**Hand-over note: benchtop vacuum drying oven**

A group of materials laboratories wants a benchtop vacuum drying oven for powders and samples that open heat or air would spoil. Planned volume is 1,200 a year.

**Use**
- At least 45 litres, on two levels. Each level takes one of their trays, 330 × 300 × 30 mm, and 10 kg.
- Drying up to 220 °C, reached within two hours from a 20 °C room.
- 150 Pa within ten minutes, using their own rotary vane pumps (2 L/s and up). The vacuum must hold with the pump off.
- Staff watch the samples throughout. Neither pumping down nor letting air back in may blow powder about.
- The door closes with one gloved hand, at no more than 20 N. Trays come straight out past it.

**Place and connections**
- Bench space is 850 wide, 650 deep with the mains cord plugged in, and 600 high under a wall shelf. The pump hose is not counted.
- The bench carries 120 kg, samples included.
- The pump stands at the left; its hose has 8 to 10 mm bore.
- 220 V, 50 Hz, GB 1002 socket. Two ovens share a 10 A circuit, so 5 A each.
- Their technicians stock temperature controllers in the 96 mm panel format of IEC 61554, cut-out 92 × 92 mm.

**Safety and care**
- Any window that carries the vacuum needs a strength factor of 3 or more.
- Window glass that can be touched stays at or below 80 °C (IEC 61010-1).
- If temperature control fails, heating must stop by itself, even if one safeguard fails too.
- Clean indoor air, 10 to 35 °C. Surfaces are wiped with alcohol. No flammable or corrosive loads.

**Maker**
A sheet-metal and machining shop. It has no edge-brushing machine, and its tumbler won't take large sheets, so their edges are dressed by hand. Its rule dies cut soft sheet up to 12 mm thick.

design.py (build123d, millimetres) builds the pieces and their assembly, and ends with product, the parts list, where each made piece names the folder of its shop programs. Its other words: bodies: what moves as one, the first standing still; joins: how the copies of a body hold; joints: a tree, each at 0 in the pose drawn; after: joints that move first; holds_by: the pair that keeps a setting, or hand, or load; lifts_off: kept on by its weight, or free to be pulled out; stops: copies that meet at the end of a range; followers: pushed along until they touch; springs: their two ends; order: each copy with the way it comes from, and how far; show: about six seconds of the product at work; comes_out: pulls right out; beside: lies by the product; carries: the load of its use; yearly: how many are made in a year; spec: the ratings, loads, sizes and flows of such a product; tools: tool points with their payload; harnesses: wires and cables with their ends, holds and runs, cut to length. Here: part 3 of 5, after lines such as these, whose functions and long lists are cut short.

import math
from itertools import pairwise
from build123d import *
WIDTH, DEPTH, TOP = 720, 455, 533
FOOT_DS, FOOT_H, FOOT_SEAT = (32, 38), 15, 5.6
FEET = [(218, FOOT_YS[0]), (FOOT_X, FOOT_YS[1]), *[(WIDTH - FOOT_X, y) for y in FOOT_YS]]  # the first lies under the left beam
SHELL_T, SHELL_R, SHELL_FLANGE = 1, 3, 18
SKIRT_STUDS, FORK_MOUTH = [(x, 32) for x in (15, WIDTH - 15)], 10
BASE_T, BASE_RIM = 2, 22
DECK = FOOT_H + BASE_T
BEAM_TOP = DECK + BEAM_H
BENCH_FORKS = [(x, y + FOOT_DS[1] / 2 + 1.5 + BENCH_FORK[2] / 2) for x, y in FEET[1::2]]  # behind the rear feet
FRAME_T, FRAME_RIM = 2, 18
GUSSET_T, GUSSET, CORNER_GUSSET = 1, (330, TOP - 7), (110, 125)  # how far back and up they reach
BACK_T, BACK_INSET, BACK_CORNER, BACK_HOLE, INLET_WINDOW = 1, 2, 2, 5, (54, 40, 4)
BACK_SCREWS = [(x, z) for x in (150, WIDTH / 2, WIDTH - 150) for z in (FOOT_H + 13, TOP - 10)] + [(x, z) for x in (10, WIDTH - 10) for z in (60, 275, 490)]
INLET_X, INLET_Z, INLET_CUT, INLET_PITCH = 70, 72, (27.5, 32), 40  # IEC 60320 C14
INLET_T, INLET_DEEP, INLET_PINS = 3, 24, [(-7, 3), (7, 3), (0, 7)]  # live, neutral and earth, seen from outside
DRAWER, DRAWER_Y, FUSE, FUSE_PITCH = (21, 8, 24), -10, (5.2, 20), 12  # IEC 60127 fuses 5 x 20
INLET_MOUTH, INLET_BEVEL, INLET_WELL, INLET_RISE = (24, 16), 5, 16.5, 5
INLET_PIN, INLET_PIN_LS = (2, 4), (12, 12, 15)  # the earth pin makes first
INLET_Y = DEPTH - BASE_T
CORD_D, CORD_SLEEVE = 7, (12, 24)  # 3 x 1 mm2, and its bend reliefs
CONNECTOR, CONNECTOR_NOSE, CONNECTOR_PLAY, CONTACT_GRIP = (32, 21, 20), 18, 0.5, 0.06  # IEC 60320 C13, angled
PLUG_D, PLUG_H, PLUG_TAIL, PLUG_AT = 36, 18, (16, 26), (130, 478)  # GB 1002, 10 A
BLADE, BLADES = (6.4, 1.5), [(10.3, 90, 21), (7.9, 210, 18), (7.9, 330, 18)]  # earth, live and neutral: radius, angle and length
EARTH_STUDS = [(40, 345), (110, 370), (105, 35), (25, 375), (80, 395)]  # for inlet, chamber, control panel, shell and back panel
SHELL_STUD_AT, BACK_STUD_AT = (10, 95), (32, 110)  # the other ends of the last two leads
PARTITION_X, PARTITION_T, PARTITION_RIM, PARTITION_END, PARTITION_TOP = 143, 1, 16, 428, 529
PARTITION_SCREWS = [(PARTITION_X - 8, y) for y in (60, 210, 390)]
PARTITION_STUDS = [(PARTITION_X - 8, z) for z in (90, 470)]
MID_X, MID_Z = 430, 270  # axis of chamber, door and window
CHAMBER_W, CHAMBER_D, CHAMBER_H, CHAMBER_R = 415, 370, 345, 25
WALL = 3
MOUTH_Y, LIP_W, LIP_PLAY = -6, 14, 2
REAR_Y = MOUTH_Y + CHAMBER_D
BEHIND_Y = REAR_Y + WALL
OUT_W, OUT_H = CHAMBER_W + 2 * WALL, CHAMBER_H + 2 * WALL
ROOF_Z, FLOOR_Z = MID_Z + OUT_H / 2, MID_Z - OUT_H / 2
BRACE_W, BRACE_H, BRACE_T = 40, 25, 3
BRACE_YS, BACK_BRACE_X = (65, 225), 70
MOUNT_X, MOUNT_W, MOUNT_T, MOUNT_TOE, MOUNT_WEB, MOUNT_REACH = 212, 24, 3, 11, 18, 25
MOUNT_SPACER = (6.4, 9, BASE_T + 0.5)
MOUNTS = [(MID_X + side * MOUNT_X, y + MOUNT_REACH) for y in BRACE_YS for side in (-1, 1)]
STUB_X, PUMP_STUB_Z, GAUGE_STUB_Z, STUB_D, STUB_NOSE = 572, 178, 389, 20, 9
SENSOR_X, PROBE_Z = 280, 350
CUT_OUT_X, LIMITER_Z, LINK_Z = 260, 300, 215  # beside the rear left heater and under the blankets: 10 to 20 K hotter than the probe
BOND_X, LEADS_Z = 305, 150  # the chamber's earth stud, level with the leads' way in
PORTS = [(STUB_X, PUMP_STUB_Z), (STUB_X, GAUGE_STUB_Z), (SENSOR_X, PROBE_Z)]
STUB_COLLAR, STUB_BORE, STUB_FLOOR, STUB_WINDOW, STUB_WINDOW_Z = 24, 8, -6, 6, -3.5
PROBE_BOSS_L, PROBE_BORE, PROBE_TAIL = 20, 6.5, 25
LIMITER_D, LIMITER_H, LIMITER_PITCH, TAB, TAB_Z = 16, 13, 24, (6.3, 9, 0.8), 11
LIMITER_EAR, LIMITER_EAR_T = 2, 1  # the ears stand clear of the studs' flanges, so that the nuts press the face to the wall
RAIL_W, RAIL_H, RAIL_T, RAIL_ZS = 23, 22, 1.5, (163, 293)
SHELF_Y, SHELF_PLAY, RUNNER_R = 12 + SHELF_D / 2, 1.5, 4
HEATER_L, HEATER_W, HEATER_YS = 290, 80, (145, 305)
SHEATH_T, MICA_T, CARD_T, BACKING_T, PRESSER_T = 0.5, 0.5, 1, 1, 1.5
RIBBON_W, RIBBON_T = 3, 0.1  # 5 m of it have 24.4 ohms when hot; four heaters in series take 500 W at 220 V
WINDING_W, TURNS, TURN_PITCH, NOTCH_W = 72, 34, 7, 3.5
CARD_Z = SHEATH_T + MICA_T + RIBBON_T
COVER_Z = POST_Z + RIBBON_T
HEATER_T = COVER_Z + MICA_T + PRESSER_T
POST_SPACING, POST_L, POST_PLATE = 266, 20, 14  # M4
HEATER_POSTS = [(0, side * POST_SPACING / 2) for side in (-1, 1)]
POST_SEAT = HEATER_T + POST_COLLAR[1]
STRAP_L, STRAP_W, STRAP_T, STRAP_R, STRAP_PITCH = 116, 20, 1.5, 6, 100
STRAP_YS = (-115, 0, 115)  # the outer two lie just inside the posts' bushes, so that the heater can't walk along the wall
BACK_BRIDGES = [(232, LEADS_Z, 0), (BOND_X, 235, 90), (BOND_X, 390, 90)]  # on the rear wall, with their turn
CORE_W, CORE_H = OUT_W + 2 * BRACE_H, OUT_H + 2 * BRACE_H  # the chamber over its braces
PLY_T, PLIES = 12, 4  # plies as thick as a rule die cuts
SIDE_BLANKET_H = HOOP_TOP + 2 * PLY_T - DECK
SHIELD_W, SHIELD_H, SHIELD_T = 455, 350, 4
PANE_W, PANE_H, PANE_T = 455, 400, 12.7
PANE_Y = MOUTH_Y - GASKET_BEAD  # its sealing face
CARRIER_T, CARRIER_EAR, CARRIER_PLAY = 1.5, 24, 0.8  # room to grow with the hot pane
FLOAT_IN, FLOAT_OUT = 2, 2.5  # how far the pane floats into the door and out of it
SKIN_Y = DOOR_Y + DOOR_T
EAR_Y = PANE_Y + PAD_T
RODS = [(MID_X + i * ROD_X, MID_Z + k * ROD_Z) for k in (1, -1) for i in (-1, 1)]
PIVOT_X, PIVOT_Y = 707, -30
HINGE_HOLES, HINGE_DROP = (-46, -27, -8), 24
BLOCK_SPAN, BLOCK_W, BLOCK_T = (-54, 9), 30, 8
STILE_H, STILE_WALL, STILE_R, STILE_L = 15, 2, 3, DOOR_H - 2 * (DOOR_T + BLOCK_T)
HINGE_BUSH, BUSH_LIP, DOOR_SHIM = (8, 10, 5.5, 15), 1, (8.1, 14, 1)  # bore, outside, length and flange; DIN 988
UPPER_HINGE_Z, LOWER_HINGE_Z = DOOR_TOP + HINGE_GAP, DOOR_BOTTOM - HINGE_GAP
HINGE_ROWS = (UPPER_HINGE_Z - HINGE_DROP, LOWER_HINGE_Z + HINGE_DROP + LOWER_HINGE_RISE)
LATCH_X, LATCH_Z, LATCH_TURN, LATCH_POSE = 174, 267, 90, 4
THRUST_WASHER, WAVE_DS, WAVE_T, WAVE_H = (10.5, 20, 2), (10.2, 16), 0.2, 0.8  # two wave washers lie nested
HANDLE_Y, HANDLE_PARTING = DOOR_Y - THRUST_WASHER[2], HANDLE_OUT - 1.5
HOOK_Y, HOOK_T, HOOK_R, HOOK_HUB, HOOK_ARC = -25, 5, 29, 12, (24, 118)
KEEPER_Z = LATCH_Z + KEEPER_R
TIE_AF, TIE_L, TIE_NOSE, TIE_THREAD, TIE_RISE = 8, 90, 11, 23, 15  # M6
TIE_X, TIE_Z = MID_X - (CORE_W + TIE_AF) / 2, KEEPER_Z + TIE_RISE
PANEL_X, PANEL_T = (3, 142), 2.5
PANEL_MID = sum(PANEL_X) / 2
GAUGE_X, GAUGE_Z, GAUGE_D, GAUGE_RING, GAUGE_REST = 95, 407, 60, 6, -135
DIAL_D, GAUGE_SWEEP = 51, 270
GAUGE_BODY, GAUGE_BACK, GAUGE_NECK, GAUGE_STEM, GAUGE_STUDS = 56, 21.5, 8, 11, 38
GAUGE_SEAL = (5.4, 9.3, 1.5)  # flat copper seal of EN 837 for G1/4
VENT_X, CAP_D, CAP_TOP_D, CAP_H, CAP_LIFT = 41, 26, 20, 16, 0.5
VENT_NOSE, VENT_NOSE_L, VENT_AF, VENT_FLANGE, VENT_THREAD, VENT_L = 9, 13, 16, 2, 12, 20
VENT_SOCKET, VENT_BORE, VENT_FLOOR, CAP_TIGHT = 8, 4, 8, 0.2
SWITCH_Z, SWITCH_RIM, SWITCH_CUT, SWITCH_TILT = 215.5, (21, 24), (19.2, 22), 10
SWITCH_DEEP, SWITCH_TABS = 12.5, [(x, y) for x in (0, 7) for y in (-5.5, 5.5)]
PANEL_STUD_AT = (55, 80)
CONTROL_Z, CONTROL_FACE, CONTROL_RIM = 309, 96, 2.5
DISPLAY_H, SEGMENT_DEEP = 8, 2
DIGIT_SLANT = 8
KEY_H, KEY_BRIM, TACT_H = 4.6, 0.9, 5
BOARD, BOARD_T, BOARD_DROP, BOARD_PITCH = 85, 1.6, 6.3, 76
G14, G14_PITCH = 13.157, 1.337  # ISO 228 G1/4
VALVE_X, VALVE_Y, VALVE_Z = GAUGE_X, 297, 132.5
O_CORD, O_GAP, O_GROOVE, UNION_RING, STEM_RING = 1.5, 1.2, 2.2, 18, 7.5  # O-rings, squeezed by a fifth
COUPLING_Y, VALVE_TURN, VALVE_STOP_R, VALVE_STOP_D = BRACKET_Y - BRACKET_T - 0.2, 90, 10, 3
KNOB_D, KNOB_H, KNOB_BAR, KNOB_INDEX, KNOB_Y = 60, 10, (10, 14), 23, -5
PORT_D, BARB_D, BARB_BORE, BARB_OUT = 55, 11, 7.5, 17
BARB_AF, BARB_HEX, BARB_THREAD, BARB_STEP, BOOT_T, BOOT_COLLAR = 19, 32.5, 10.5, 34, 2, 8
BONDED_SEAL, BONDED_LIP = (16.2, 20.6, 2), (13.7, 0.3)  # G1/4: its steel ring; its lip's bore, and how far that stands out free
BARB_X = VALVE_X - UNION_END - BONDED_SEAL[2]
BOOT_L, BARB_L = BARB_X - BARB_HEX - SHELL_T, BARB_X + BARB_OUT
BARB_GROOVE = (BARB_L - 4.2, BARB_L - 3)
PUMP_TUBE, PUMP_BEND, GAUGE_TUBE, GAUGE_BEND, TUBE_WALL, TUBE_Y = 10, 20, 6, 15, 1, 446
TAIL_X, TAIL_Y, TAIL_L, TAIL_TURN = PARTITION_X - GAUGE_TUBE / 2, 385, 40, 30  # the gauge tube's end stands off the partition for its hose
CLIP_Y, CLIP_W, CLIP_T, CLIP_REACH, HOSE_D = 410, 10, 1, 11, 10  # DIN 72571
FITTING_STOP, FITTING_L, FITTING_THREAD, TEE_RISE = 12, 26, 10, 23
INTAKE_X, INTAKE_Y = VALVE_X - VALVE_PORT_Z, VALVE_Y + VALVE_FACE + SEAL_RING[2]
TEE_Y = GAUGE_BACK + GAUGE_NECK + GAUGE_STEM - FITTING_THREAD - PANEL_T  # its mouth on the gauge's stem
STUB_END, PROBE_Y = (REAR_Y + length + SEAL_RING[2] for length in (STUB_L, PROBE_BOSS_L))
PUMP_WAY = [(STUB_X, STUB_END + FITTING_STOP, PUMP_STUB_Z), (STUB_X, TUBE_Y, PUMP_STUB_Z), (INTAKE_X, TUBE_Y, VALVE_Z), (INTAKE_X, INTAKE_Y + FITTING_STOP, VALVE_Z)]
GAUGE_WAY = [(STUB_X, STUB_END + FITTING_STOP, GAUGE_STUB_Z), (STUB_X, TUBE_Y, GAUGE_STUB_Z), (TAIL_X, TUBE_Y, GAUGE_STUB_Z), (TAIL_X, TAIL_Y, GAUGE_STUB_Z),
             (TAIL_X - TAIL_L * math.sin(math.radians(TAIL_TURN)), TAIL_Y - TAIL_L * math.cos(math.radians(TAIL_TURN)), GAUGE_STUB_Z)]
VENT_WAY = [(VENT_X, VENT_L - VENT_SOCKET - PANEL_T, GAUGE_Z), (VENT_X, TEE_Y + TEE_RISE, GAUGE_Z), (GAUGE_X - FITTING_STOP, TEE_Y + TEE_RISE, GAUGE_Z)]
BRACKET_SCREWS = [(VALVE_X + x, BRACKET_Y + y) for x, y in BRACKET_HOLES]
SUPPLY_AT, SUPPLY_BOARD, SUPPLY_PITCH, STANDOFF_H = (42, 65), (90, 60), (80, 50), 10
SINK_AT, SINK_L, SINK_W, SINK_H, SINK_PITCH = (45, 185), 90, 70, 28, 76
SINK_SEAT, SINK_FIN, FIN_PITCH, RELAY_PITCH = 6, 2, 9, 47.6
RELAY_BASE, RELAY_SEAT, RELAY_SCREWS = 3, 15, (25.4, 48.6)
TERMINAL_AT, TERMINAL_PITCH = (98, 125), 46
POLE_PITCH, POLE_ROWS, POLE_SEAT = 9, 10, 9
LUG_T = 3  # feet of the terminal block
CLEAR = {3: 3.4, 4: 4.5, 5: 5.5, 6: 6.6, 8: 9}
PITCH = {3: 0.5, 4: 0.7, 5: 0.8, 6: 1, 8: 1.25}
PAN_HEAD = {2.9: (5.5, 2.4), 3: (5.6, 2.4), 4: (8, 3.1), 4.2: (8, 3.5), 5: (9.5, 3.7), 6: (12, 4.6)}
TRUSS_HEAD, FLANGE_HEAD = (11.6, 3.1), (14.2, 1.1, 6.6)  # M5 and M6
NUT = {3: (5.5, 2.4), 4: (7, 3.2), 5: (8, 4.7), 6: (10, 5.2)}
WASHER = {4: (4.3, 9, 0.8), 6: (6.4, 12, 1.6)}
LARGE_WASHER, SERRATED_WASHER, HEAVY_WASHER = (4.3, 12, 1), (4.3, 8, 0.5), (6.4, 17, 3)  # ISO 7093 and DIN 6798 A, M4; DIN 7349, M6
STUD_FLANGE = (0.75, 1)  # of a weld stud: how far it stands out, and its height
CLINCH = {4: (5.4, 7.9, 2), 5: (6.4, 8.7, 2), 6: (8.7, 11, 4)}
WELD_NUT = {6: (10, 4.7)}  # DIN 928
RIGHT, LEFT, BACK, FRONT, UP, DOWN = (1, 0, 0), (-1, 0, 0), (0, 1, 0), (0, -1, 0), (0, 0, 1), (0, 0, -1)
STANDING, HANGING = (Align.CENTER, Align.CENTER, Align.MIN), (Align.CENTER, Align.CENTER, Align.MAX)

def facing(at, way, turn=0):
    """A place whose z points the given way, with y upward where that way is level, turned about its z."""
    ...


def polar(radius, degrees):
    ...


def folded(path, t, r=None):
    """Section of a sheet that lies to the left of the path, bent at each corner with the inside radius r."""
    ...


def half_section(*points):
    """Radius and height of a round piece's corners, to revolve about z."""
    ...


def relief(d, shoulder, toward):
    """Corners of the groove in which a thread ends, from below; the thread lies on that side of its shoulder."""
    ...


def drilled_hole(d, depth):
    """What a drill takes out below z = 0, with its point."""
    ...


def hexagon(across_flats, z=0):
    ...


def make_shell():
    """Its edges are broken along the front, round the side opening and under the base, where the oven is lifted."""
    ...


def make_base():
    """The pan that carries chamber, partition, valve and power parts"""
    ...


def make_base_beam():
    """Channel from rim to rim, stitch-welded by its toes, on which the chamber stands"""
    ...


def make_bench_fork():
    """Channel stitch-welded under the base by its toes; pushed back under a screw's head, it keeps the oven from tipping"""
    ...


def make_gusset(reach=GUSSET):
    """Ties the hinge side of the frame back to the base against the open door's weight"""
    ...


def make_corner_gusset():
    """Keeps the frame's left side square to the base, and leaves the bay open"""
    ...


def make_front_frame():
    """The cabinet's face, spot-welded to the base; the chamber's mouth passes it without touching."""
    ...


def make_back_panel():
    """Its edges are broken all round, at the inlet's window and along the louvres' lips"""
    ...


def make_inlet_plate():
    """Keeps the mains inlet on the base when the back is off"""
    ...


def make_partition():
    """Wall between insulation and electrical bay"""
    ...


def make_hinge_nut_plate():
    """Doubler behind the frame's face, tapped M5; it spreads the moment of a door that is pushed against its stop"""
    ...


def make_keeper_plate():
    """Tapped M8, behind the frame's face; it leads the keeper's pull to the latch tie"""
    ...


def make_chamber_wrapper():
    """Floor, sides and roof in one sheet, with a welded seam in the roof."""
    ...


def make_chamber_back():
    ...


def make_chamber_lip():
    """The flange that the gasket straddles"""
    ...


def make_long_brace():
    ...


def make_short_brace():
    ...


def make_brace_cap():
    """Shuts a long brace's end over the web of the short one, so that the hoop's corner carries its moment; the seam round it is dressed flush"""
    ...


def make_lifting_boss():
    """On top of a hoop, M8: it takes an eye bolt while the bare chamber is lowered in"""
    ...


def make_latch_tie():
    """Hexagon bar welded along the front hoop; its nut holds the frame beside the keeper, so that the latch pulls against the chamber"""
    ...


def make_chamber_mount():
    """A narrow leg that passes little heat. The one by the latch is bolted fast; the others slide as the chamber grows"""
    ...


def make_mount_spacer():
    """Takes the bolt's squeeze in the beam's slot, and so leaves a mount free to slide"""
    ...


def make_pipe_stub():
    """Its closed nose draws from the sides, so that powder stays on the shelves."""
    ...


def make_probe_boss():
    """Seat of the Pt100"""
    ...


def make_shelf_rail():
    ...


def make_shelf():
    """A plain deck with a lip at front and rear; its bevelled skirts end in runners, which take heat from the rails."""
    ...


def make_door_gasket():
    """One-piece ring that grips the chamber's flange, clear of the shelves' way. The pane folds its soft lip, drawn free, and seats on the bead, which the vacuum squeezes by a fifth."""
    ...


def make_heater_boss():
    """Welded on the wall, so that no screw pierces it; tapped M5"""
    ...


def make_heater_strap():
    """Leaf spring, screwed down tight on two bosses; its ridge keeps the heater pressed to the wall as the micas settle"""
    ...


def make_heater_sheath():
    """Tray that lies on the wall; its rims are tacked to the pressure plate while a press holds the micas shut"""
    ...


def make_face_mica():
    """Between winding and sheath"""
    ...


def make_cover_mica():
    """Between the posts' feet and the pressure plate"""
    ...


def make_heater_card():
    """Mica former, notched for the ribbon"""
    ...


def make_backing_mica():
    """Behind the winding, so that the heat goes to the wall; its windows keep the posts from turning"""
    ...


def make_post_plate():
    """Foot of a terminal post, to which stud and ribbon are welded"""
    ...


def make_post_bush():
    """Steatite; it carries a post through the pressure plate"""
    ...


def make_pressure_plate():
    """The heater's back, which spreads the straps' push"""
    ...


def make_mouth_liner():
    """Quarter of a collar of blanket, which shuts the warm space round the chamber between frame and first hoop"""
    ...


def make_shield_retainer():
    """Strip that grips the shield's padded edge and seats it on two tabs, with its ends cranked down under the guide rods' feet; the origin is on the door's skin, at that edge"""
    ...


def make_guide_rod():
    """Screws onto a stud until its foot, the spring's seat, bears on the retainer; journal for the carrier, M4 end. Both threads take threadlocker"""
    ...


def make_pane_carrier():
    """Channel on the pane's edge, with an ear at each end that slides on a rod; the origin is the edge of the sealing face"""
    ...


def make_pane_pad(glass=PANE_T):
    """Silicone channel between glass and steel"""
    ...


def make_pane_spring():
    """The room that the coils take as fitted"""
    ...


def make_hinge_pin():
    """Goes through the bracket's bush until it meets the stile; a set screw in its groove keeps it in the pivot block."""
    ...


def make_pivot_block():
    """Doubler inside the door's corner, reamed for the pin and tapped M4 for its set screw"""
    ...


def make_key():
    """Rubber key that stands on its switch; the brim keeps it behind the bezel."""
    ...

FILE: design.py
def make_hose_barb():
    """G1/4 into the valve, on a bonded seal that is tight at 5 N m; the tail takes vacuum hose of 8 to 10 mm bore."""
    r, (low, high) = BARB_D / 2, BARB_GROOVE
    with BuildPart() as barb:
        revolve(half_section((0, -BARB_THREAD), (G14 / 2 - 1, -BARB_THREAD), (G14 / 2, 1 - BARB_THREAD), *relief(G14, 0, -1), (r, 0), (r, low - 1.2), (r - 0.4, low),
                             (r - 0.4, high), (r, high + 0.4), (r, BARB_L - 1.5), (r - 0.7, BARB_L), (0, BARB_L)), Axis.Z)
        extrude(hexagon(BARB_AF), BARB_HEX)
        Hole(BARB_BORE / 2)
        with Locations(facing((0, 0, -BARB_THREAD), DOWN)):
            add(drilled_hole(STUB_BORE, BARB_THREAD + BARB_STEP), mode=Mode.SUBTRACT)
    return barb.part


def make_port_boot():
    """Rubber cup on the barb, which shuts the electrical bay behind the side opening."""
    mouth, floor = PORT_D / 2, PORT_D / 2 - 4
    with BuildPart() as boot:
        with BuildSketch(Plane.XZ) as half:
            Polygon((BARB_D / 2 - 0.2, 0), (floor + BOOT_T, 0), (mouth + BOOT_T, BOOT_L), (mouth, BOOT_L), (floor, BOOT_T),
                    (BARB_D / 2 + BOOT_T, BOOT_T), (BARB_D / 2 + BOOT_T, BOOT_COLLAR), (BARB_D / 2 - 0.2, BOOT_COLLAR), align=None)
            fillet(half.vertices().sort_by_distance((floor, BOOT_T))[0], 3)
            fillet(half.vertices().sort_by_distance((floor + BOOT_T, 0))[0], 3 + BOOT_T)
        revolve(axis=Axis.Z)
    return boot.part


def make_tube(d, radius, corners):
    """Bent tube that leaves its origin along y"""
    with BuildPart() as tube:
        with BuildLine() as way:
            FilletPolyline(*[Vector(p) - Vector(corners[0]) for p in corners], radius=radius)
        with BuildSketch(Plane.XZ):
            Circle(d / 2)
            Circle(d / 2 - TUBE_WALL, mode=Mode.SUBTRACT)
        sweep(path=way.wire())
    return tube.part


def make_pump_tube():
    return make_tube(PUMP_TUBE, PUMP_BEND, PUMP_WAY)


def make_gauge_tube():
    return make_tube(GAUGE_TUBE, GAUGE_BEND, GAUGE_WAY)


def make_vent_tube():
    return make_tube(GAUGE_TUBE, GAUGE_BEND, VENT_WAY)


def make_hose_tail():
    """Short tube in the gauge's tee, onto which the hose is pushed"""
    return make_ring(GAUGE_TUBE - 2 * TUBE_WALL, GAUGE_TUBE, TAIL_L)


# ---------------------------------------------------------------- bought units
def make_gauge_case():
    """With its brass stem and two M4 studs for the clamp; the back of its ring is z = 0."""
    with BuildPart() as case:
        Cylinder(GAUGE_BODY / 2, GAUGE_BACK, align=HANGING)
        fillet(case.edges().sort_by(Axis.Z)[0], 2)
        Cylinder(GAUGE_D / 2, GAUGE_RING, align=STANDING)
        fillet(case.edges().sort_by(Axis.Z)[-1], 2)
        fillet(case.edges().sort_by_distance((0, GAUGE_D / 2, 0))[0], 1)
        with Locations((0, 0, 1)):
            Cylinder(DIAL_D / 2, GAUGE_RING, align=STANDING, mode=Mode.SUBTRACT)
        add(make_gauge_window(), mode=Mode.SUBTRACT)
        with Locations((0, 0, -GAUGE_BACK)):
            Box(14, 14, GAUGE_NECK, align=HANGING)
            Cylinder(G14 / 2, GAUGE_NECK + GAUGE_STEM, align=HANGING)
            Cylinder(2.5 / 2, GAUGE_NECK + GAUGE_STEM, align=HANGING, mode=Mode.SUBTRACT)
            with GridLocations(0, GAUGE_STUDS, 1, 2):
                Cylinder(4 / 2, 8, align=HANGING)
    return case.part


def make_gauge_dial():
    """With its ticks, from 0 to -0.1 MPa, engraved."""
    with BuildPart() as dial:
        with BuildSketch(Plane.XY.offset(1)):
            Circle(DIAL_D / 2)
        extrude(amount=0.5)
        with BuildSketch(Plane.XY.offset(1.2)):
            for count, length, width in ((51, 2, 0.3), (11, 4, 0.7)):
                with PolarLocations(DIAL_D / 2 - 3 - length / 2, count, 90 + GAUGE_REST, GAUGE_SWEEP, endpoint=True):
                    Rectangle(length, width)
        extrude(amount=0.3, mode=Mode.SUBTRACT)
    return dial.part


def make_gauge_pointer():
    with BuildPart() as pointer:
        with BuildSketch(Plane.XY.offset(1.7)):
            Circle(2.5)
            with Locations(Rotation(0, 0, GAUGE_REST)):
                Polygon((-1.8, -9), (1.8, -9), (0.7, -2), (0.3, 19), (-0.3, 19), (-0.7, -2), align=None)
        extrude(amount=0.5)
    return pointer.part


def make_gauge_window():
    with BuildPart() as window:
        with BuildSketch(Plane.XY.offset(GAUGE_RING - 2)):
            Circle(DIAL_D / 2 + 1.5)
        extrude(amount=1.5)
    return window.part


def make_switch_housing():
    long, wide = SWITCH_CUT
    with BuildPart() as housing:
        with BuildSketch():
            RectangleRounded(*SWITCH_RIM, 1)
        extrude(amount=2)
        chamfer(housing.edges().group_by(Axis.Z)[-1], 0.5)
        Box(long - 0.3, wide - 0.3, SWITCH_DEEP, align=HANGING)
        with BuildSketch(Plane.XZ):  # snap wedges
            Polygon((long / 2 - 0.2, -PANEL_T), (long / 2 - 0.2, -9), (long / 2 + 0.6, -PANEL_T - 0.6), (long / 2 + 0.6, -PANEL_T), align=None)
            mirror(about=Plane.YZ)
        extrude(amount=4, both=True)
        with Locations((0, 0, -4.6)):
            Box(long - 2.3, wide - 1.7, 8, align=STANDING, mode=Mode.SUBTRACT)
        with Locations(facing((0, 0, 1), BACK)):
            Cylinder(0.65, wide - 0.8, mode=Mode.SUBTRACT)
        with Locations(*[(x, y, -SWITCH_DEEP) for x, y in SWITCH_TABS]):
            Box(0.8, 4.8, 7.5, align=HANGING)
    return housing.part


def make_switch_rocker():
    r = SWITCH_CUT[0] / 2 - 1.3
    rise = 1.3 + r * math.tan(math.radians(SWITCH_TILT))
    with BuildPart() as rocker:
        with BuildSketch(Plane.XZ.shift_origin((0, 0, 1))):
            Circle(r)
            Polygon((0, 1.3), (-r, rise), (-r, -2), (r, -2), (r, rise), rotation=SWITCH_TILT, align=None, mode=Mode.INTERSECT)
        extrude(amount=SWITCH_CUT[1] / 2 - 1, both=True)
        with Locations(facing((0, 0, 1), BACK)):
            Cylinder(0.6, SWITCH_CUT[1] - 0.9)
    return rocker.part


def make_display(size, tall):
    with BuildPart() as display:
        Box(*size, DISPLAY_H, align=STANDING)
        add(make_digits(size, tall), mode=Mode.SUBTRACT)
    return display.part


def make_digits(size, tall):
    """Four slanted figures of seven segments, each with its point."""
    bar, wide, lean = 0.11 * tall, 0.55 * tall, math.tan(math.radians(DIGIT_SLANT))
    with BuildPart() as digits:
        with BuildSketch(Plane.XY.offset(DISPLAY_H)):
            with GridLocations(size[0] / 4, 0, 4, 1):
                with Locations(*[(lean * y, y) for y in ((bar - tall) / 2, 0, (tall - bar) / 2)]):
                    Rectangle(wide - 2 * bar - 0.5, bar)
                with Locations(*[(side * (wide - bar) / 2 + lean * y, y) for side in (-1, 1) for y in (-tall / 4, tall / 4)]):
                    Rectangle(bar, tall / 2 - 0.5, rotation=-DIGIT_SLANT)
                with Locations((wide / 2 + bar / 4, (bar - tall) / 2)):
                    Circle(bar / 2)
        extrude(amount=-SEGMENT_DEEP)
        with BuildSketch(Plane.XY.offset(DISPLAY_H - SEGMENT_DEEP)):  # clear potting behind the segments
            Rectangle(size[0] - 2, size[1] - 2)
        extrude(amount=-1)
    return digits.part


def make_led():
    with BuildPart() as led:
        Cylinder(3 / 2, 5.2, align=STANDING)
        fillet(led.edges().sort_by(Axis.Z)[-1], 1.4)
        Cylinder(3.8 / 2, 1, align=STANDING)
    return led.part


def make_tact_switch():
    """Under each key"""
    with BuildPart() as switch:
        Box(6, 6, 3.6, align=STANDING)
        Cylinder(3.5 / 2, TACT_H, align=STANDING)
    return switch.part


def compression_end(tube):
    """Neck and nut of a compression fitting, along z, before boring."""
    with BuildPart() as end:
        Cylinder(tube / 2 + 2, FITTING_STOP, align=STANDING)
        extrude(hexagon(tube + 8, FITTING_STOP), FITTING_L - FITTING_STOP)
    return end.part


def compression_bore(tube):
    with BuildPart() as bore:
        Cylinder(tube / 2 - TUBE_WALL, FITTING_STOP, align=STANDING)
        with Locations((0, 0, FITTING_STOP)):
            Cylinder(tube / 2, FITTING_L, align=STANDING)
    return bore.part


def make_straight_fitting(tube):
    """G1/4 to a compression end"""
    with BuildPart() as fitting:
        Cylinder(G14 / 2, FITTING_THREAD, align=HANGING)
        extrude(hexagon(19), 6)
        add(compression_end(tube))
        add(compression_bore(tube), mode=Mode.SUBTRACT)
        Hole(tube / 2 - TUBE_WALL)
    return fitting.part


def make_gauge_tee():
    """Swivel nut on the gauge, run to the chamber, branch to the vent"""
    with BuildPart() as tee:
        extrude(hexagon(17), 15)
        Box(12, 12, TEE_RISE + 6, align=STANDING)
        with Locations(Location((0, 0, TEE_RISE)), facing((0, 0, TEE_RISE), RIGHT)):
            add(compression_end(GAUGE_TUBE))
            add(compression_bore(GAUGE_TUBE), mode=Mode.SUBTRACT)
        Cylinder(G14 / 2, FITTING_THREAD, align=STANDING, mode=Mode.SUBTRACT)
        Cylinder(GAUGE_SEAL[1] / 2 + 0.2, FITTING_THREAD + GAUGE_SEAL[2], align=STANDING, mode=Mode.SUBTRACT)
        Cylinder(5 / 2, TEE_RISE + 3, align=STANDING, mode=Mode.SUBTRACT)
    return tee.part


def make_union_nut():
    """M12 x 1, with its olive"""
    with BuildPart() as nut:
        extrude(hexagon(14), 14)
        Cylinder(VENT_THREAD / 2, VENT_SOCKET, align=STANDING, mode=Mode.SUBTRACT)
        Hole(GAUGE_TUBE / 2)
    return nut.part


def ribbon_run(*points):
    """The ribbon as it lies across the card from point to point."""
    with BuildSketch() as run:
        Polygon(*[(x, y - RIBBON_W / 2) for x, y in points], *[(x, y + RIBBON_W / 2) for x, y in reversed(points)], align=None)
    return run.sketch


def make_heater_ribbon():
    """Wound from notch to notch along the card; each end is laid against a post and welded to its foot"""
    root, edge, step = WINDING_W / 2, WINDING_W / 2 + RIBBON_T, TURN_PITCH / 2
    foot, post, last = POST_PLATE / 2, POST_SPACING / 2, (TURNS - 1) * step
    with BuildPart() as ribbon:
        with BuildSketch(Plane.XY.offset(-RIBBON_T)):
            with GridLocations(0, TURN_PITCH, 1, TURNS):
                Rectangle(2 * edge, RIBBON_W)
        with BuildSketch(Plane.XY.offset(CARD_T)):
            with GridLocations(0, TURN_PITCH, 1, TURNS - 1):
                add(ribbon_run((-edge, step), (-root, step), (root, -step), (edge, -step)))
            with PolarLocations(0, 2):
                add(ribbon_run((foot, post), (foot + 3, post), (root, last), (edge, last)))
        extrude(amount=RIBBON_T)
        with BuildSketch():  # through the notches
            with GridLocations(root + edge, TURN_PITCH, 2, TURNS):
                Rectangle(RIBBON_T, RIBBON_W)
        extrude(amount=CARD_T)
        with PolarLocations(0, 2):  # up the edges of the posts' feet, and onto them
            with Locations((foot + RIBBON_T / 2, post, CARD_T)):
                Box(RIBBON_T, RIBBON_W, BACKING_T, align=STANDING)
            with Locations((foot + RIBBON_T, post, CARD_T + BACKING_T)):
                Box(foot, RIBBON_W, RIBBON_T, align=(Align.MAX, Align.CENTER, Align.MIN))
        with Locations(*HEATER_POSTS):
            Cylinder(4 / 2 + STUD_FLANGE[0], HEATER_T, align=STANDING, mode=Mode.SUBTRACT)
    return ribbon.part


def make_probe():
    """Pt100 in a sealed sheath, which reaches into the chamber"""
    with BuildPart() as probe:
        Cylinder(6 / 2, 100, align=HANGING)
        fillet(probe.edges().sort_by(Axis.Z)[0], 2)
        Cylinder(G14 / 2, 12, align=HANGING)
        extrude(hexagon(19), 7)
        Cylinder(7.5 / 2, PROBE_TAIL, align=STANDING)
    return probe.part


def ears_and_tabs():
    """Bracket and terminals of a cut-out."""
    with BuildPart() as fittings:
        with BuildSketch(Plane.XY.offset(LIMITER_EAR)):
            SlotOverall(LIMITER_PITCH + 8, 9)
            with GridLocations(LIMITER_PITCH, 0, 2, 1):
                Circle(CLEAR[3] / 2, mode=Mode.SUBTRACT)
        extrude(amount=LIMITER_EAR_T)
        with Locations((0, 0, TAB_Z)):
            Box(TAB[0], LIMITER_D + 2 * TAB[1], TAB[2])
    return fittings.part


def make_limiter():
    """Its disc lies on the chamber's back"""
    with BuildPart() as limiter:
        Cylinder(LIMITER_D / 2, LIMITER_H, align=STANDING)
        add(ears_and_tabs())
    return limiter.part


def make_fusible_link():
    """In a ceramic holder"""
    with BuildPart() as link:
        Box(LIMITER_D, LIMITER_D, LIMITER_H, align=STANDING)
        add(ears_and_tabs())
    return link.part


def make_relay():
    """Mains terminals at -y, control terminals at +y"""
    with BuildPart() as relay:
        with BuildSketch():
            RectangleRounded(45, 60, 2)
        extrude(amount=23)
        with Locations((0, 0, RELAY_BASE)), GridLocations(0, RELAY_PITCH + 10, 1, 2):
            Box(10, 20, 20, align=STANDING, mode=Mode.SUBTRACT)
        with GridLocations(0, RELAY_PITCH, 1, 2):
            Hole(CLEAR[4] / 2)
        with Locations((0, 0, RELAY_SEAT)):
            with GridLocations(RELAY_SCREWS[0], RELAY_SCREWS[1] + 5, 2, 2):
                Box(11, 17, 10, align=STANDING, mode=Mode.SUBTRACT)
            with GridLocations(*RELAY_SCREWS, 2, 2):
                Cylinder(7 / 2, 2.8, align=STANDING)
    return relay.part


def make_terminal_block():
    """Four poles, each with two screws between barriers"""
    with BuildPart() as block:
        Box(TERMINAL_PITCH + 10, 22, LUG_T, align=STANDING)
        Box(4 * POLE_PITCH + 1, 22, 16, align=STANDING)
        with Locations((0, 0, POLE_SEAT)):
            with GridLocations(POLE_PITCH, 0, 4, 1):
                Box(POLE_PITCH - 1.2, 22, 10, align=STANDING, mode=Mode.SUBTRACT)
            with GridLocations(POLE_PITCH, POLE_ROWS, 4, 2):
                Cylinder(5.6 / 2, 2.4, align=STANDING)
        with GridLocations(TERMINAL_PITCH, 0, 2, 1):
            Hole(CLEAR[4] / 2)
    return block.part


def inlet_mouth(play=0):
    """The keyed outline of IEC 60320 C13 and C14."""
    with BuildSketch() as mouth:
        with Locations((0, INLET_RISE)):
            Rectangle(INLET_MOUTH[0] - 2 * play, INLET_MOUTH[1] - 2 * play)
        chamfer(mouth.vertices().group_by(Axis.Y)[-1], INLET_BEVEL)
    return mouth.sketch


def make_inlet():
    """IEC 60320 C14 with a drawer for two fuses"""
    with BuildPart() as inlet:
        with BuildSketch():
            RectangleRounded(31, 36, 2)
            SlotOverall(50, 12)
        extrude(amount=INLET_T)
        with BuildSketch():
            RectangleRounded(INLET_CUT[0] - 0.4, INLET_CUT[1] - 0.4, 2.3)
        extrude(amount=-INLET_DEEP)
        with BuildSketch(Plane.XY.offset(INLET_T)):
            add(inlet_mouth())
        extrude(amount=-INLET_WELL, mode=Mode.SUBTRACT)
        for at, length in zip(INLET_PINS, INLET_PIN_LS):
            with Locations((*at, INLET_T - INLET_WELL)):
                Box(*INLET_PIN, length, align=STANDING)
        with Locations(*[(x, y, -INLET_DEEP) for x, y in INLET_PINS]):
            Box(0.8, 6.3, 8, align=HANGING)
        with Locations((0, 0, INLET_T)), GridLocations(INLET_PITCH, 0, 2, 1):
            CounterSinkHole(CLEAR[3] / 2, 6.72 / 2, counter_sink_angle=90)
        with Locations((0, DRAWER_Y, INLET_T)):
            Box(DRAWER[0] + 0.2, DRAWER[1] + 0.2, DRAWER[2], align=HANGING, mode=Mode.SUBTRACT)
    return inlet.part


def cord_sleeve():
    """The ribbed bend relief at each end of the cord."""
    d, length = CORD_SLEEVE
    with BuildPart() as sleeve:
        Cone(d / 2, CORD_D / 2 + 1.5, length, align=STANDING)
        with Locations(*[(0, 0, length * rib / 5) for rib in range(1, 5)]):
            Box(d, d, 1.5, mode=Mode.SUBTRACT)
        Cylinder(CORD_D / 2 + 0.8, length, align=STANDING)
    return sleeve.part

def make_cord_connector():
    """IEC 60320 C13, moulded on the cord; its contacts grip the inlet's pins. The tip of its nose is z = 0"""
    long, wide, high = CONNECTOR
    with BuildPart() as connector:
        with BuildSketch(Plane.XY.offset(CONNECTOR_NOSE)):
            with Locations((0, INLET_RISE)):
                RectangleRounded(long, wide, 3)
        extrude(amount=high)
        fillet(connector.edges().group_by(Axis.Z)[-1], 2)
        extrude(inlet_mouth(CONNECTOR_PLAY), CONNECTOR_NOSE)
        with Locations(*INLET_PINS):
            Box(INLET_PIN[0] - CONTACT_GRIP, INLET_PIN[1], INLET_WELL, align=STANDING, mode=Mode.SUBTRACT)
        with Locations(facing((-long / 2, INLET_RISE, CONNECTOR_NOSE + high / 2), LEFT)):
            add(cord_sleeve())
    return connector.part


def make_plug_blades():
    """GB 1002, 10 A; the plug's face is z = 0"""
    with BuildPart() as blades:
        for count, (radius, angle, length) in enumerate(BLADES):
            with Locations(Location(polar(radius, angle), angle + 90 * bool(count))):
                Box(*BLADE, length, align=STANDING)
            fillet(blades.edges(Select.LAST).group_by(Axis.Z)[-1].sort_by(SortBy.LENGTH)[:2], 2)
    return blades.part


def make_mains_plug():
    """Moulded on the cord; it lies on its back behind the cabinet"""
    with BuildPart() as plug:
        with BuildSketch() as outline:
            Circle(PLUG_D / 2)
            Rectangle(*PLUG_TAIL, align=(Align.CENTER, Align.MAX))
            fillet(outline.vertices().group_by(Axis.Y)[1], 10)
            fillet(outline.vertices().group_by(Axis.Y)[0], 1.8)
        extrude(amount=-PLUG_H)
        fillet(plug.edges().group_by(Axis.Z)[0], 1.5)
        with Locations(facing((0, -PLUG_TAIL[1], -PLUG_H / 2), FRONT)):
            add(cord_sleeve())
    return plug.part


def make_fuse_drawer():
    """It can be prised out by its notch only when the cord is off; its front is z = 0"""
    with BuildPart() as drawer:
        Box(*DRAWER, align=HANGING)
        with Locations((0, 0, -DRAWER[2])), GridLocations(FUSE_PITCH, 0, 2, 1):
            Cylinder(FUSE[0] / 2, FUSE[1], align=STANDING, mode=Mode.SUBTRACT)
            Box(3, DRAWER[1], FUSE[1], align=STANDING, mode=Mode.SUBTRACT)
        with Locations((0, DRAWER[1] / 2, -1.2)):
            Box(6, 3, 1.5, align=HANGING, mode=Mode.SUBTRACT)
    return drawer.part


def make_fuse():
    with BuildPart() as fuse:
        Cylinder(FUSE[0] / 2 - 0.25, FUSE[1], align=STANDING)
        with Locations((0, 0, 0), (0, 0, FUSE[1] - 5)):
            Cylinder(FUSE[0] / 2, 5, align=STANDING)
    return fuse.part


def make_foot():
    """Screwed from below"""
    with BuildPart() as foot:
        Cone(FOOT_DS[0] / 2, FOOT_DS[1] / 2, FOOT_H, align=HANGING)
        fillet(foot.edges().sort_by(Axis.Z)[0], 1.5)
        with Locations(facing((0, 0, -FOOT_H), DOWN)):
            CounterBoreHole(6.4 / 2, 13 / 2, FOOT_H - FOOT_SEAT)
    return foot.part


def make_flanged_bush(bore, outside, length, brim):
    with BuildPart() as bush:
        Cylinder(brim / 2, BUSH_LIP, align=STANDING)
        Cylinder(outside / 2, length - BUSH_LIP, align=HANGING)
        Hole(bore / 2)
    return bush.part


# ---------------------------------------------------------------- standard parts
def make_ring(bore, outside, height):
    """Washers and plain bushes."""
    with BuildPart() as ring:
        Cylinder(outside / 2, height, align=STANDING)
        Hole(bore / 2)
    return ring.part


def make_serrated_washer():
    """With its teeth pressed flat."""
    with BuildPart() as washer:
        add(make_ring(*SERRATED_WASHER))
        with PolarLocations(SERRATED_WASHER[1] / 2, 11):
            Box(2, 0.3, 2, mode=Mode.SUBTRACT)
    return washer.part


def make_o_ring(bore):
    with BuildPart() as ring:
        Torus((bore + O_CORD) / 2, O_CORD / 2)
    return ring.part


def make_seal_lip():
    """The rubber in a bonded seal's ring, drawn free."""
    (bore, proud), (web, _, high) = BONDED_LIP, BONDED_SEAL
    crest = (bore + web) / 4
    with BuildPart() as lip:
        revolve(half_section((bore / 2, high / 2), (crest, -proud), (web / 2, 0), (web / 2, high), (crest, high + proud)), Axis.Z)
    return lip.part


def make_tube_clip():
    """DIN 72571; the tube lies along x on z = 0."""
    r = GAUGE_TUBE / 2
    with BuildPart() as clip:
        with BuildSketch(Plane.YZ):
            with Locations((0, r)):
                Circle(r + CLIP_T)
                Circle(r, mode=Mode.SUBTRACT)
                Rectangle(4 * r, 2 * r, align=(Align.CENTER, Align.MAX), mode=Mode.SUBTRACT)
            add(folded([(r, r), (r, 0), (CLIP_REACH + CLIP_W / 2, 0)], CLIP_T))
        extrude(amount=CLIP_W / 2, both=True)
        with Locations((0, CLIP_REACH)):
            Hole(4.8 / 2)
    return clip.part


def make_wave_washer():
    """Three waves, at its working height."""
    wave = (WAVE_H - WAVE_T) / 2
    rims = [Edge.make_spline([(*polar(d / 2, a), wave + polar(wave, 3 * a)[0]) for a in range(0, 360, 10)], periodic=True) for d in WAVE_DS]
    with BuildPart() as washer:
        extrude(Face.make_surface_from_curves(*rims), amount=WAVE_T, dir=UP)
    return washer.part


def make_pan_screw(d, length, size=None):
    head, high = size or PAN_HEAD[d]
    with BuildPart() as screw:
        Cylinder(head / 2, high, align=STANDING)
        fillet(screw.edges().sort_by(Axis.Z)[-1], 0.55 * high)
        Cylinder(d / 2, length, align=HANGING)
        chamfer(screw.edges().sort_by(Axis.Z)[0], (0.12 if d in PITCH else 0.4) * d)
        for plane in (Plane.XZ, Plane.YZ):  # cross recess
            with BuildSketch(plane):
                Polygon((-d / 2, high), (-d / 8, high / 4), (d / 8, high / 4), (d / 2, high), align=None)
            extrude(amount=d / 10, both=True, mode=Mode.SUBTRACT)
    return screw.part


def make_countersunk_screw(d, length):
    with BuildPart() as screw:
        revolve(half_section((0, -length), (0.4 * d, -length), (d / 2, 0.1 * d - length), (d / 2, -0.62 * d), (1.12 * d, 0), (0, 0)), Axis.Z)
        extrude(hexagon(0.63 * d), -0.44 * d, mode=Mode.SUBTRACT)
    return screw.part


def make_flange_bolt(d, length):
    flats, (brim, edge, high) = NUT[d][0], FLANGE_HEAD
    with BuildPart() as bolt:
        revolve(half_section((0, -length), (0.4 * d, -length), (d / 2, 0.1 * d - length), (d / 2, 0), (brim / 2, 0), (brim / 2, edge), (flats / 2, 2), (0, 2)), Axis.Z)
        extrude(hexagon(flats), high)
    return bolt.part


def make_set_screw(d, length):
    with BuildPart() as screw:
        Cylinder(d / 2, length, align=HANGING)
        chamfer(screw.edges().sort_by(Axis.Z)[0], 0.12 * d)
        extrude(hexagon(d / 2), -d / 2, mode=Mode.SUBTRACT)
    return screw.part


def make_nut(d, size=None, collar=0):
    across_flats, height = size or NUT[d]
    with BuildPart() as nut:
        Cylinder(0.58 * across_flats, height, align=STANDING)
        chamfer(nut.edges().filter_by(GeomType.CIRCLE), min(0.07 * across_flats, height / 4))
        extrude(hexagon(across_flats), height, mode=Mode.INTERSECT)
        if collar:
            Cylinder(0.45 * across_flats, height + collar, align=STANDING)
        Hole(d / 2)
    return nut.part


def make_clinch_nut(d):
    shank, body, height = CLINCH[d]
    with BuildPart() as nut:
        Cylinder(body / 2, height, align=STANDING)
        Cylinder(shank / 2, 0.9, align=HANGING)
        Hole(d / 2)
    return nut.part


def make_weld_nut(d):
    side, height = WELD_NUT[d]
    with BuildPart() as nut:
        Box(side, side, height, align=STANDING)
        Hole(d / 2)
    return nut.part


def make_weld_stud(d, length):
    with BuildPart() as stud:
        Cylinder(d / 2, length, align=STANDING)
        chamfer(stud.edges().sort_by(Axis.Z)[-1], 0.1 * d)
        Cylinder(d / 2 + STUD_FLANGE[0], STUD_FLANGE[1], align=STANDING)
    return stud.part


def make_pin(d, length):
    """Dowels and press-in studs."""
    with BuildPart() as pin:
        Cylinder(d / 2, length, align=STANDING)
        chamfer(pin.edges().sort_by(Axis.Z)[-1], 0.1 * d)
    return pin.part


# ---------------------------------------------------------------- places
SIDES = [(MID_X - OUT_W / 2, LEFT), (MID_X + OUT_W / 2, RIGHT)]
DECKS = [(ROOF_Z, UP), (FLOOR_Z, DOWN)]
MOUNT_SEATS = [facing((x, y, BEAM_TOP - (MOUNT_SPACER[2] if sliding else BASE_T)), DOWN) for sliding, (x, y) in enumerate(MOUNTS)]
WALLS = [facing((SIDES[0][0], 0, MID_Z), LEFT, 180), facing((MID_X, 0, FLOOR_Z), DOWN, 270), facing((SIDES[1][0], 0, MID_Z), RIGHT), facing((MID_X, 0, ROOF_Z), UP, 90)]
HEATERS = [Pos(0, y) * wall for y in HEATER_YS for wall in WALLS]  # two belts of four, in the order in which the current passes them
STRAPS = [heater * Pos(0, y) for heater in HEATERS for y in STRAP_YS]
STRAP_BOSSES = [strap * Pos(side * STRAP_PITCH / 2, 0) for strap in STRAPS for side in (-1, 1)]
LEAD_BRIDGES = [*[Pos(0, BRACE_YS[1]) * WALLS[end] * Pos(*HEATER_POSTS[end], BRACE_H) for end in (0, -1)],
                *[facing((x, BEHIND_Y, z), BACK, turn) for x, z, turn in BACK_BRIDGES]]
LINERS = [facing((MID_X, BRACE_YS[0] - BRACE_W / 2 - (ply + flipped) * PLY_T, MID_Z), way, turn) for turn in (0, 180) for ply in range(3) for flipped, way in enumerate((FRONT, BACK))]
SIDE_PLIES = [facing((MID_X + side * (CORE_W / 2 + (ply + 0.5) * PLY_T) - PLY_T / 2, 0, DECK + SIDE_BLANKET_H / 2), RIGHT) for side in (-1, 1) for ply in range(PLIES)]
LIMITER_STUDS = [facing((CUT_OUT_X + side * LIMITER_PITCH / 2, BEHIND_Y, z), BACK) for z in (LIMITER_Z, LINK_Z) for side in (-1, 1)]
BOND = facing((BOND_X, BEHIND_Y, LEADS_Z), BACK)
PANEL_BOND = facing((PANEL_STUD_AT[0], 0, PANEL_STUD_AT[1]), BACK)
COVER_BONDS = [facing((x, y, z), FRONT) for (x, z), y in ((SHELL_STUD_AT, DEPTH), (BACK_STUD_AT, DEPTH + BACK_T))]
EARTH_SEATS = [*[Pos(x, y, DECK) for x, y in EARTH_STUDS], *[stud * Pos(0, 0, 1) for stud in (BOND, PANEL_BOND, *COVER_BONDS)]]
POSTS = [heater * Pos(at) for heater in HEATERS for at in HEATER_POSTS]
POST_RINGS = 8 * [1] + [2, *6 * [1], 2]  # the ends of the rear belt pass the current on to the front one
RING_SEAT = POST_SEAT + WASHER[4][2] + NUT[4][1]
LIMITER, LINK = (facing((CUT_OUT_X, BEHIND_Y, z), BACK) for z in (LIMITER_Z, LINK_Z))
PROBE = facing((SENSOR_X, PROBE_Y, PROBE_Z), BACK)
SHIELD_EDGES = [facing((MID_X, SKIN_Y, MID_Z), BACK, turn) * Pos(0, SHIELD_H / 2) for turn in (0, 180)]
ROD_ENDS = [facing((x, EAR_Y + CARRIER_T + FLOAT_OUT, z), BACK) for x, z in RODS]
PANE_EDGES = [facing((MID_X, PANE_Y, MID_Z), BACK, turn) * Pos(0, PANE_H / 2) for turn in (0, 180)]
HINGES = [facing((PIVOT_X, PIVOT_Y, z), way) for z, way in ((UPPER_HINGE_Z, UP), (LOWER_HINGE_Z, DOWN))]
BLOCKS = [Pos(PIVOT_X, PIVOT_Y, MID_Z + side * (STILE_L + BLOCK_T) / 2) for side in (1, -1)]
HANDLE = facing((LATCH_X, HANDLE_Y, LATCH_Z), FRONT, LATCH_POSE)
HOOK_BACK = facing((LATCH_X, HOOK_Y + HOOK_T, LATCH_Z), BACK)
GAUGE = facing((GAUGE_X, -PANEL_T, GAUGE_Z), FRONT)
VENT = facing((VENT_X, -PANEL_T, GAUGE_Z), FRONT)
SWITCH = facing((PANEL_MID, -PANEL_T, SWITCH_Z), FRONT)
CONTROLLER = facing((PANEL_MID, -PANEL_T, CONTROL_Z), FRONT)
BOARD_FACE = CONTROLLER * Pos(0, 0, -BOARD_DROP)
VALVE, STEM = (facing((VALVE_X, VALVE_Y, VALVE_Z), way, turn) for way, turn in ((LEFT, 0), (FRONT, 180)))
SEATS = [VALVE, facing((VALVE_X, VALVE_Y, VALVE_Z), RIGHT)]
SEALS = [*[facing((x, y, z), FRONT) for (x, z), y in zip(PORTS, (STUB_END, STUB_END, PROBE_Y))], facing((INTAKE_X, INTAKE_Y, VALVE_Z), FRONT)]
BARB_SEAL = facing((BARB_X, VALVE_Y, VALVE_Z), RIGHT)
HOSE_TAIL = facing((GAUGE_X, TEE_Y + TEE_RISE + FITTING_STOP, GAUGE_Z), BACK)
CLIP = facing((PARTITION_X, CLIP_Y, GAUGE_STUB_Z), LEFT)
KNOB = facing((VALVE_X, KNOB_Y, VALVE_Z), FRONT, 180)
COUPLING = facing((VALVE_X, COUPLING_Y, VALVE_Z), FRONT)
SINK = Pos(*SINK_AT, DECK)
RELAY = SINK * Pos(0, 0, SINK_SEAT)
TERMINALS = Pos(*TERMINAL_AT, DECK)
SUPPLY_Z = FOOT_H + STANDOFF_H
INLET = facing((INLET_X, INLET_Y, INLET_Z), BACK)
CORD_END = INLET * Pos(0, 0, INLET_T - INLET_WELL)
PLUG = facing((*PLUG_AT, PLUG_H), UP, 90)

if __name__ == "__main__":
    foot, screw_m5x12, screw_m4x6, screw_m4x8, screw_m3x6 = make_foot(), *(make_pan_screw(*size) for size in ((5, 12), (4, 6), (4, 8), (3, 6)))
    back_screw, board_screw, clamp_screw = make_pan_screw(4.2, 9.5), make_pan_screw(2.9, 8), make_pan_screw(2.9, 9.5)
    nut_m3, nut_m4, clinch_m4, clinch_m5, clinch_m6 = make_nut(3), make_nut(4), *map(make_clinch_nut, CLINCH)
    washer_m4, washer_m6, heater_screw, mount_bolt = make_ring(*WASHER[4]), make_ring(*WASHER[6]), make_pan_screw(5, 8), make_flange_bolt(6, 16)
    heavy_washer, serrated_washer, wave_washer, set_screw = make_ring(*HEAVY_WASHER), make_serrated_washer(), make_wave_washer(), make_set_screw(4, 6)
    stud_m3, door_stud, press_stud, lock_nut = make_weld_stud(3, 8), make_weld_stud(5, 12), make_pin(4, 10), make_nut(6, collar=1.8)
    long_brace, short_brace, mount, rail, stub = make_long_brace(), make_short_brace(), make_chamber_mount(), make_shelf_rail(), make_pipe_stub()
    sheath, face_mica, card, ribbon, cover_mica = make_heater_sheath(), make_face_mica(), make_heater_card(), make_heater_ribbon(), make_cover_mica()
    post_plate, post, post_bush, presser, strap = make_post_plate(), make_weld_stud(4, POST_L), make_post_bush(), make_pressure_plate(), make_heater_strap()
    heater_boss, backing_mica, brace_cap, mouth_liner, shelf = make_heater_boss(), make_backing_mica(), make_brace_cap(), make_mouth_liner(), make_shelf()
    rod, spring, retainer, carrier, pad = make_guide_rod(), make_pane_spring(), make_shield_retainer(), make_pane_carrier(), make_pane_pad()
    beam, nut_plate, block, hinge_bush, hinge_pin = make_base_beam(), make_hinge_nut_plate(), make_pivot_block(), make_flanged_bush(*HINGE_BUSH), make_hinge_pin()
    key, led, tact, panel_screw = make_key(), make_led(), make_tact_switch(), make_pan_screw(5, 10, TRUSS_HEAD)
    assembly = Compound(children=[
        Location() * make_base(),  # Base-1
        Location() * make_front_frame(),  # Front frame-1
        *[Pos(MID_X + side * MOUNT_X, DEPTH / 2, DECK) * beam for side in (-1, 1)],  # Base beam
        *[facing((x, y, FOOT_H), DOWN) * make_bench_fork() for x, y in BENCH_FORKS],  # Bench fork
        facing((WIDTH - SHELL_T - BASE_T - GUSSET_T, 0, 0), RIGHT) * make_gusset(),  # Gusset-1
        facing((SHELL_T + BASE_T, 0, 0), RIGHT) * make_corner_gusset(),  # Corner gusset-1
        Location() * make_shell(),  # Shell-1
        facing((0, DEPTH, 0), BACK) * make_back_panel(),  # Back panel-1
        Pos(PARTITION_X, 0, 0) * make_partition(),  # Partition-1
        facing((INLET_X, INLET_Y, INLET_Z), FRONT) * make_inlet_plate(),  # Inlet plate-1
        *[facing((PIVOT_X + HINGE_HOLES[1], FRAME_T, z), BACK) * nut_plate for z in HINGE_ROWS],  # Hinge nut plate
        facing((LATCH_X, FRAME_T, KEEPER_Z), BACK) * make_keeper_plate(),  # Keeper plate-1
        *[Pos(x, y, FOOT_H) * foot for x, y in FEET],  # Foot
        *[Pos(x, y, DECK) * clinch_m6 for x, y in FEET],  # Foot nut
        *[facing((x, y, FOOT_H - FOOT_SEAT), DOWN) * make_pan_screw(6, 12) for x, y in FEET],  # Foot screw
        *[facing((x, y, DECK), DOWN) * make_pin(4, 6) for x, y in SKIRT_STUDS],  # Shell stud
        *[facing((x, y, FOOT_H), DOWN) * clinch_m4 for x, y in PARTITION_SCREWS + BRACKET_SCREWS],  # Base nut
        *[facing((x, DEPTH + BACK_T, z), BACK) * back_screw for x, z in BACK_SCREWS],  # Back screw
        *[Pos(x, y, DECK + PARTITION_T) * screw_m4x6 for x, y in PARTITION_SCREWS],  # Partition screw
        *[facing((x, 0, z), BACK) * press_stud for x, z in PARTITION_STUDS],  # Partition stud
        *[facing((x, FRAME_T + PARTITION_T, z), BACK) * nut_m4 for x, z in PARTITION_STUDS],  # Partition nut

        facing((MID_X, REAR_Y, MID_Z), FRONT) * make_chamber_wrapper(),  # Chamber wrapper-1
        facing((MID_X, BEHIND_Y, MID_Z), FRONT) * make_chamber_back(),  # Chamber back-1
        facing((MID_X, MOUTH_Y + WALL, MID_Z), FRONT) * make_chamber_lip(),  # Chamber lip-1
        *[facing((MID_X, y, z), way) * long_brace for z, way in DECKS for y in BRACE_YS],  # Long brace
        *[facing((x, y, MID_Z), way, 90) * short_brace for x, way in SIDES for y in BRACE_YS],  # Short brace
        *[facing((MID_X + side * BACK_BRACE_X, BEHIND_Y, MID_Z), BACK, 90) * short_brace for side in (-1, 1)],  # Short brace
        *[facing((x, y, z), way, turn) * Pos(0, 0, BRACE_H - BRACE_T) * brace_cap for x, way in SIDES for z, turn in ((ROOF_Z, 0), (FLOOR_Z, 180)) for y in BRACE_YS],  # Brace cap
        *[Pos(MID_X, y, ROOF_Z + BRACE_H) * make_lifting_boss() for y in BRACE_YS],  # Lifting boss
        facing((TIE_X, TIE_THREAD - TIE_NOSE, TIE_Z), FRONT, 90) * make_latch_tie(),  # Latch tie-1
        facing((TIE_X, 0, TIE_Z), FRONT) * heavy_washer,  # Tie washer-1
        facing((TIE_X, -HEAVY_WASHER[2], TIE_Z), FRONT) * make_nut(6, collar=0.8),  # Tie nut-1
        *[facing((x, y, BEAM_TOP), UP, 180) * mount for x, y in MOUNTS],  # Chamber mount
        *[Pos(x, y, BEAM_TOP + MOUNT_T) * make_weld_nut(6) for x, y in MOUNTS],  # Mount nut
        *[facing((x, y, BEAM_TOP), DOWN) * make_mount_spacer() for x, y in MOUNTS[1:]],  # Mount spacer
        *[place * heavy_washer for place in MOUNT_SEATS],  # Mount washer
        *[place * Pos(0, 0, HEAVY_WASHER[2]) * mount_bolt for place in MOUNT_SEATS],  # Mount bolt
        *[facing((STUB_X, REAR_Y, z), BACK) * stub for z in (PUMP_STUB_Z, GAUGE_STUB_Z)],  # Pipe stub
        facing((SENSOR_X, REAR_Y, PROBE_Z), BACK) * make_probe_boss(),  # Probe boss-1
        *[facing((MID_X - way[0] * CHAMBER_W / 2, SHELF_Y, z), way) * rail for z in RAIL_ZS for way in (RIGHT, LEFT)],  # Shelf rail
        *[Pos(MID_X, SHELF_Y, z) * shelf for z in RAIL_ZS],  # Shelf
        facing((MID_X, MOUTH_Y, MID_Z), FRONT) * make_door_gasket(),  # Door gasket-1

        *[place * sheath for place in HEATERS],  # Heater sheath
        *[place * Pos(0, 0, SHEATH_T) * face_mica for place in HEATERS],  # Face mica
        *[place * Pos(0, 0, CARD_Z) * card for place in HEATERS],  # Heater card
        *[place * Pos(0, 0, CARD_Z) * ribbon for place in HEATERS],  # Heater ribbon
        *[place * Pos(0, 0, COVER_Z - BACKING_T) * backing_mica for place in HEATERS],  # Backing mica
        *[place * Pos(0, 0, COVER_Z) * cover_mica for place in HEATERS],  # Cover mica
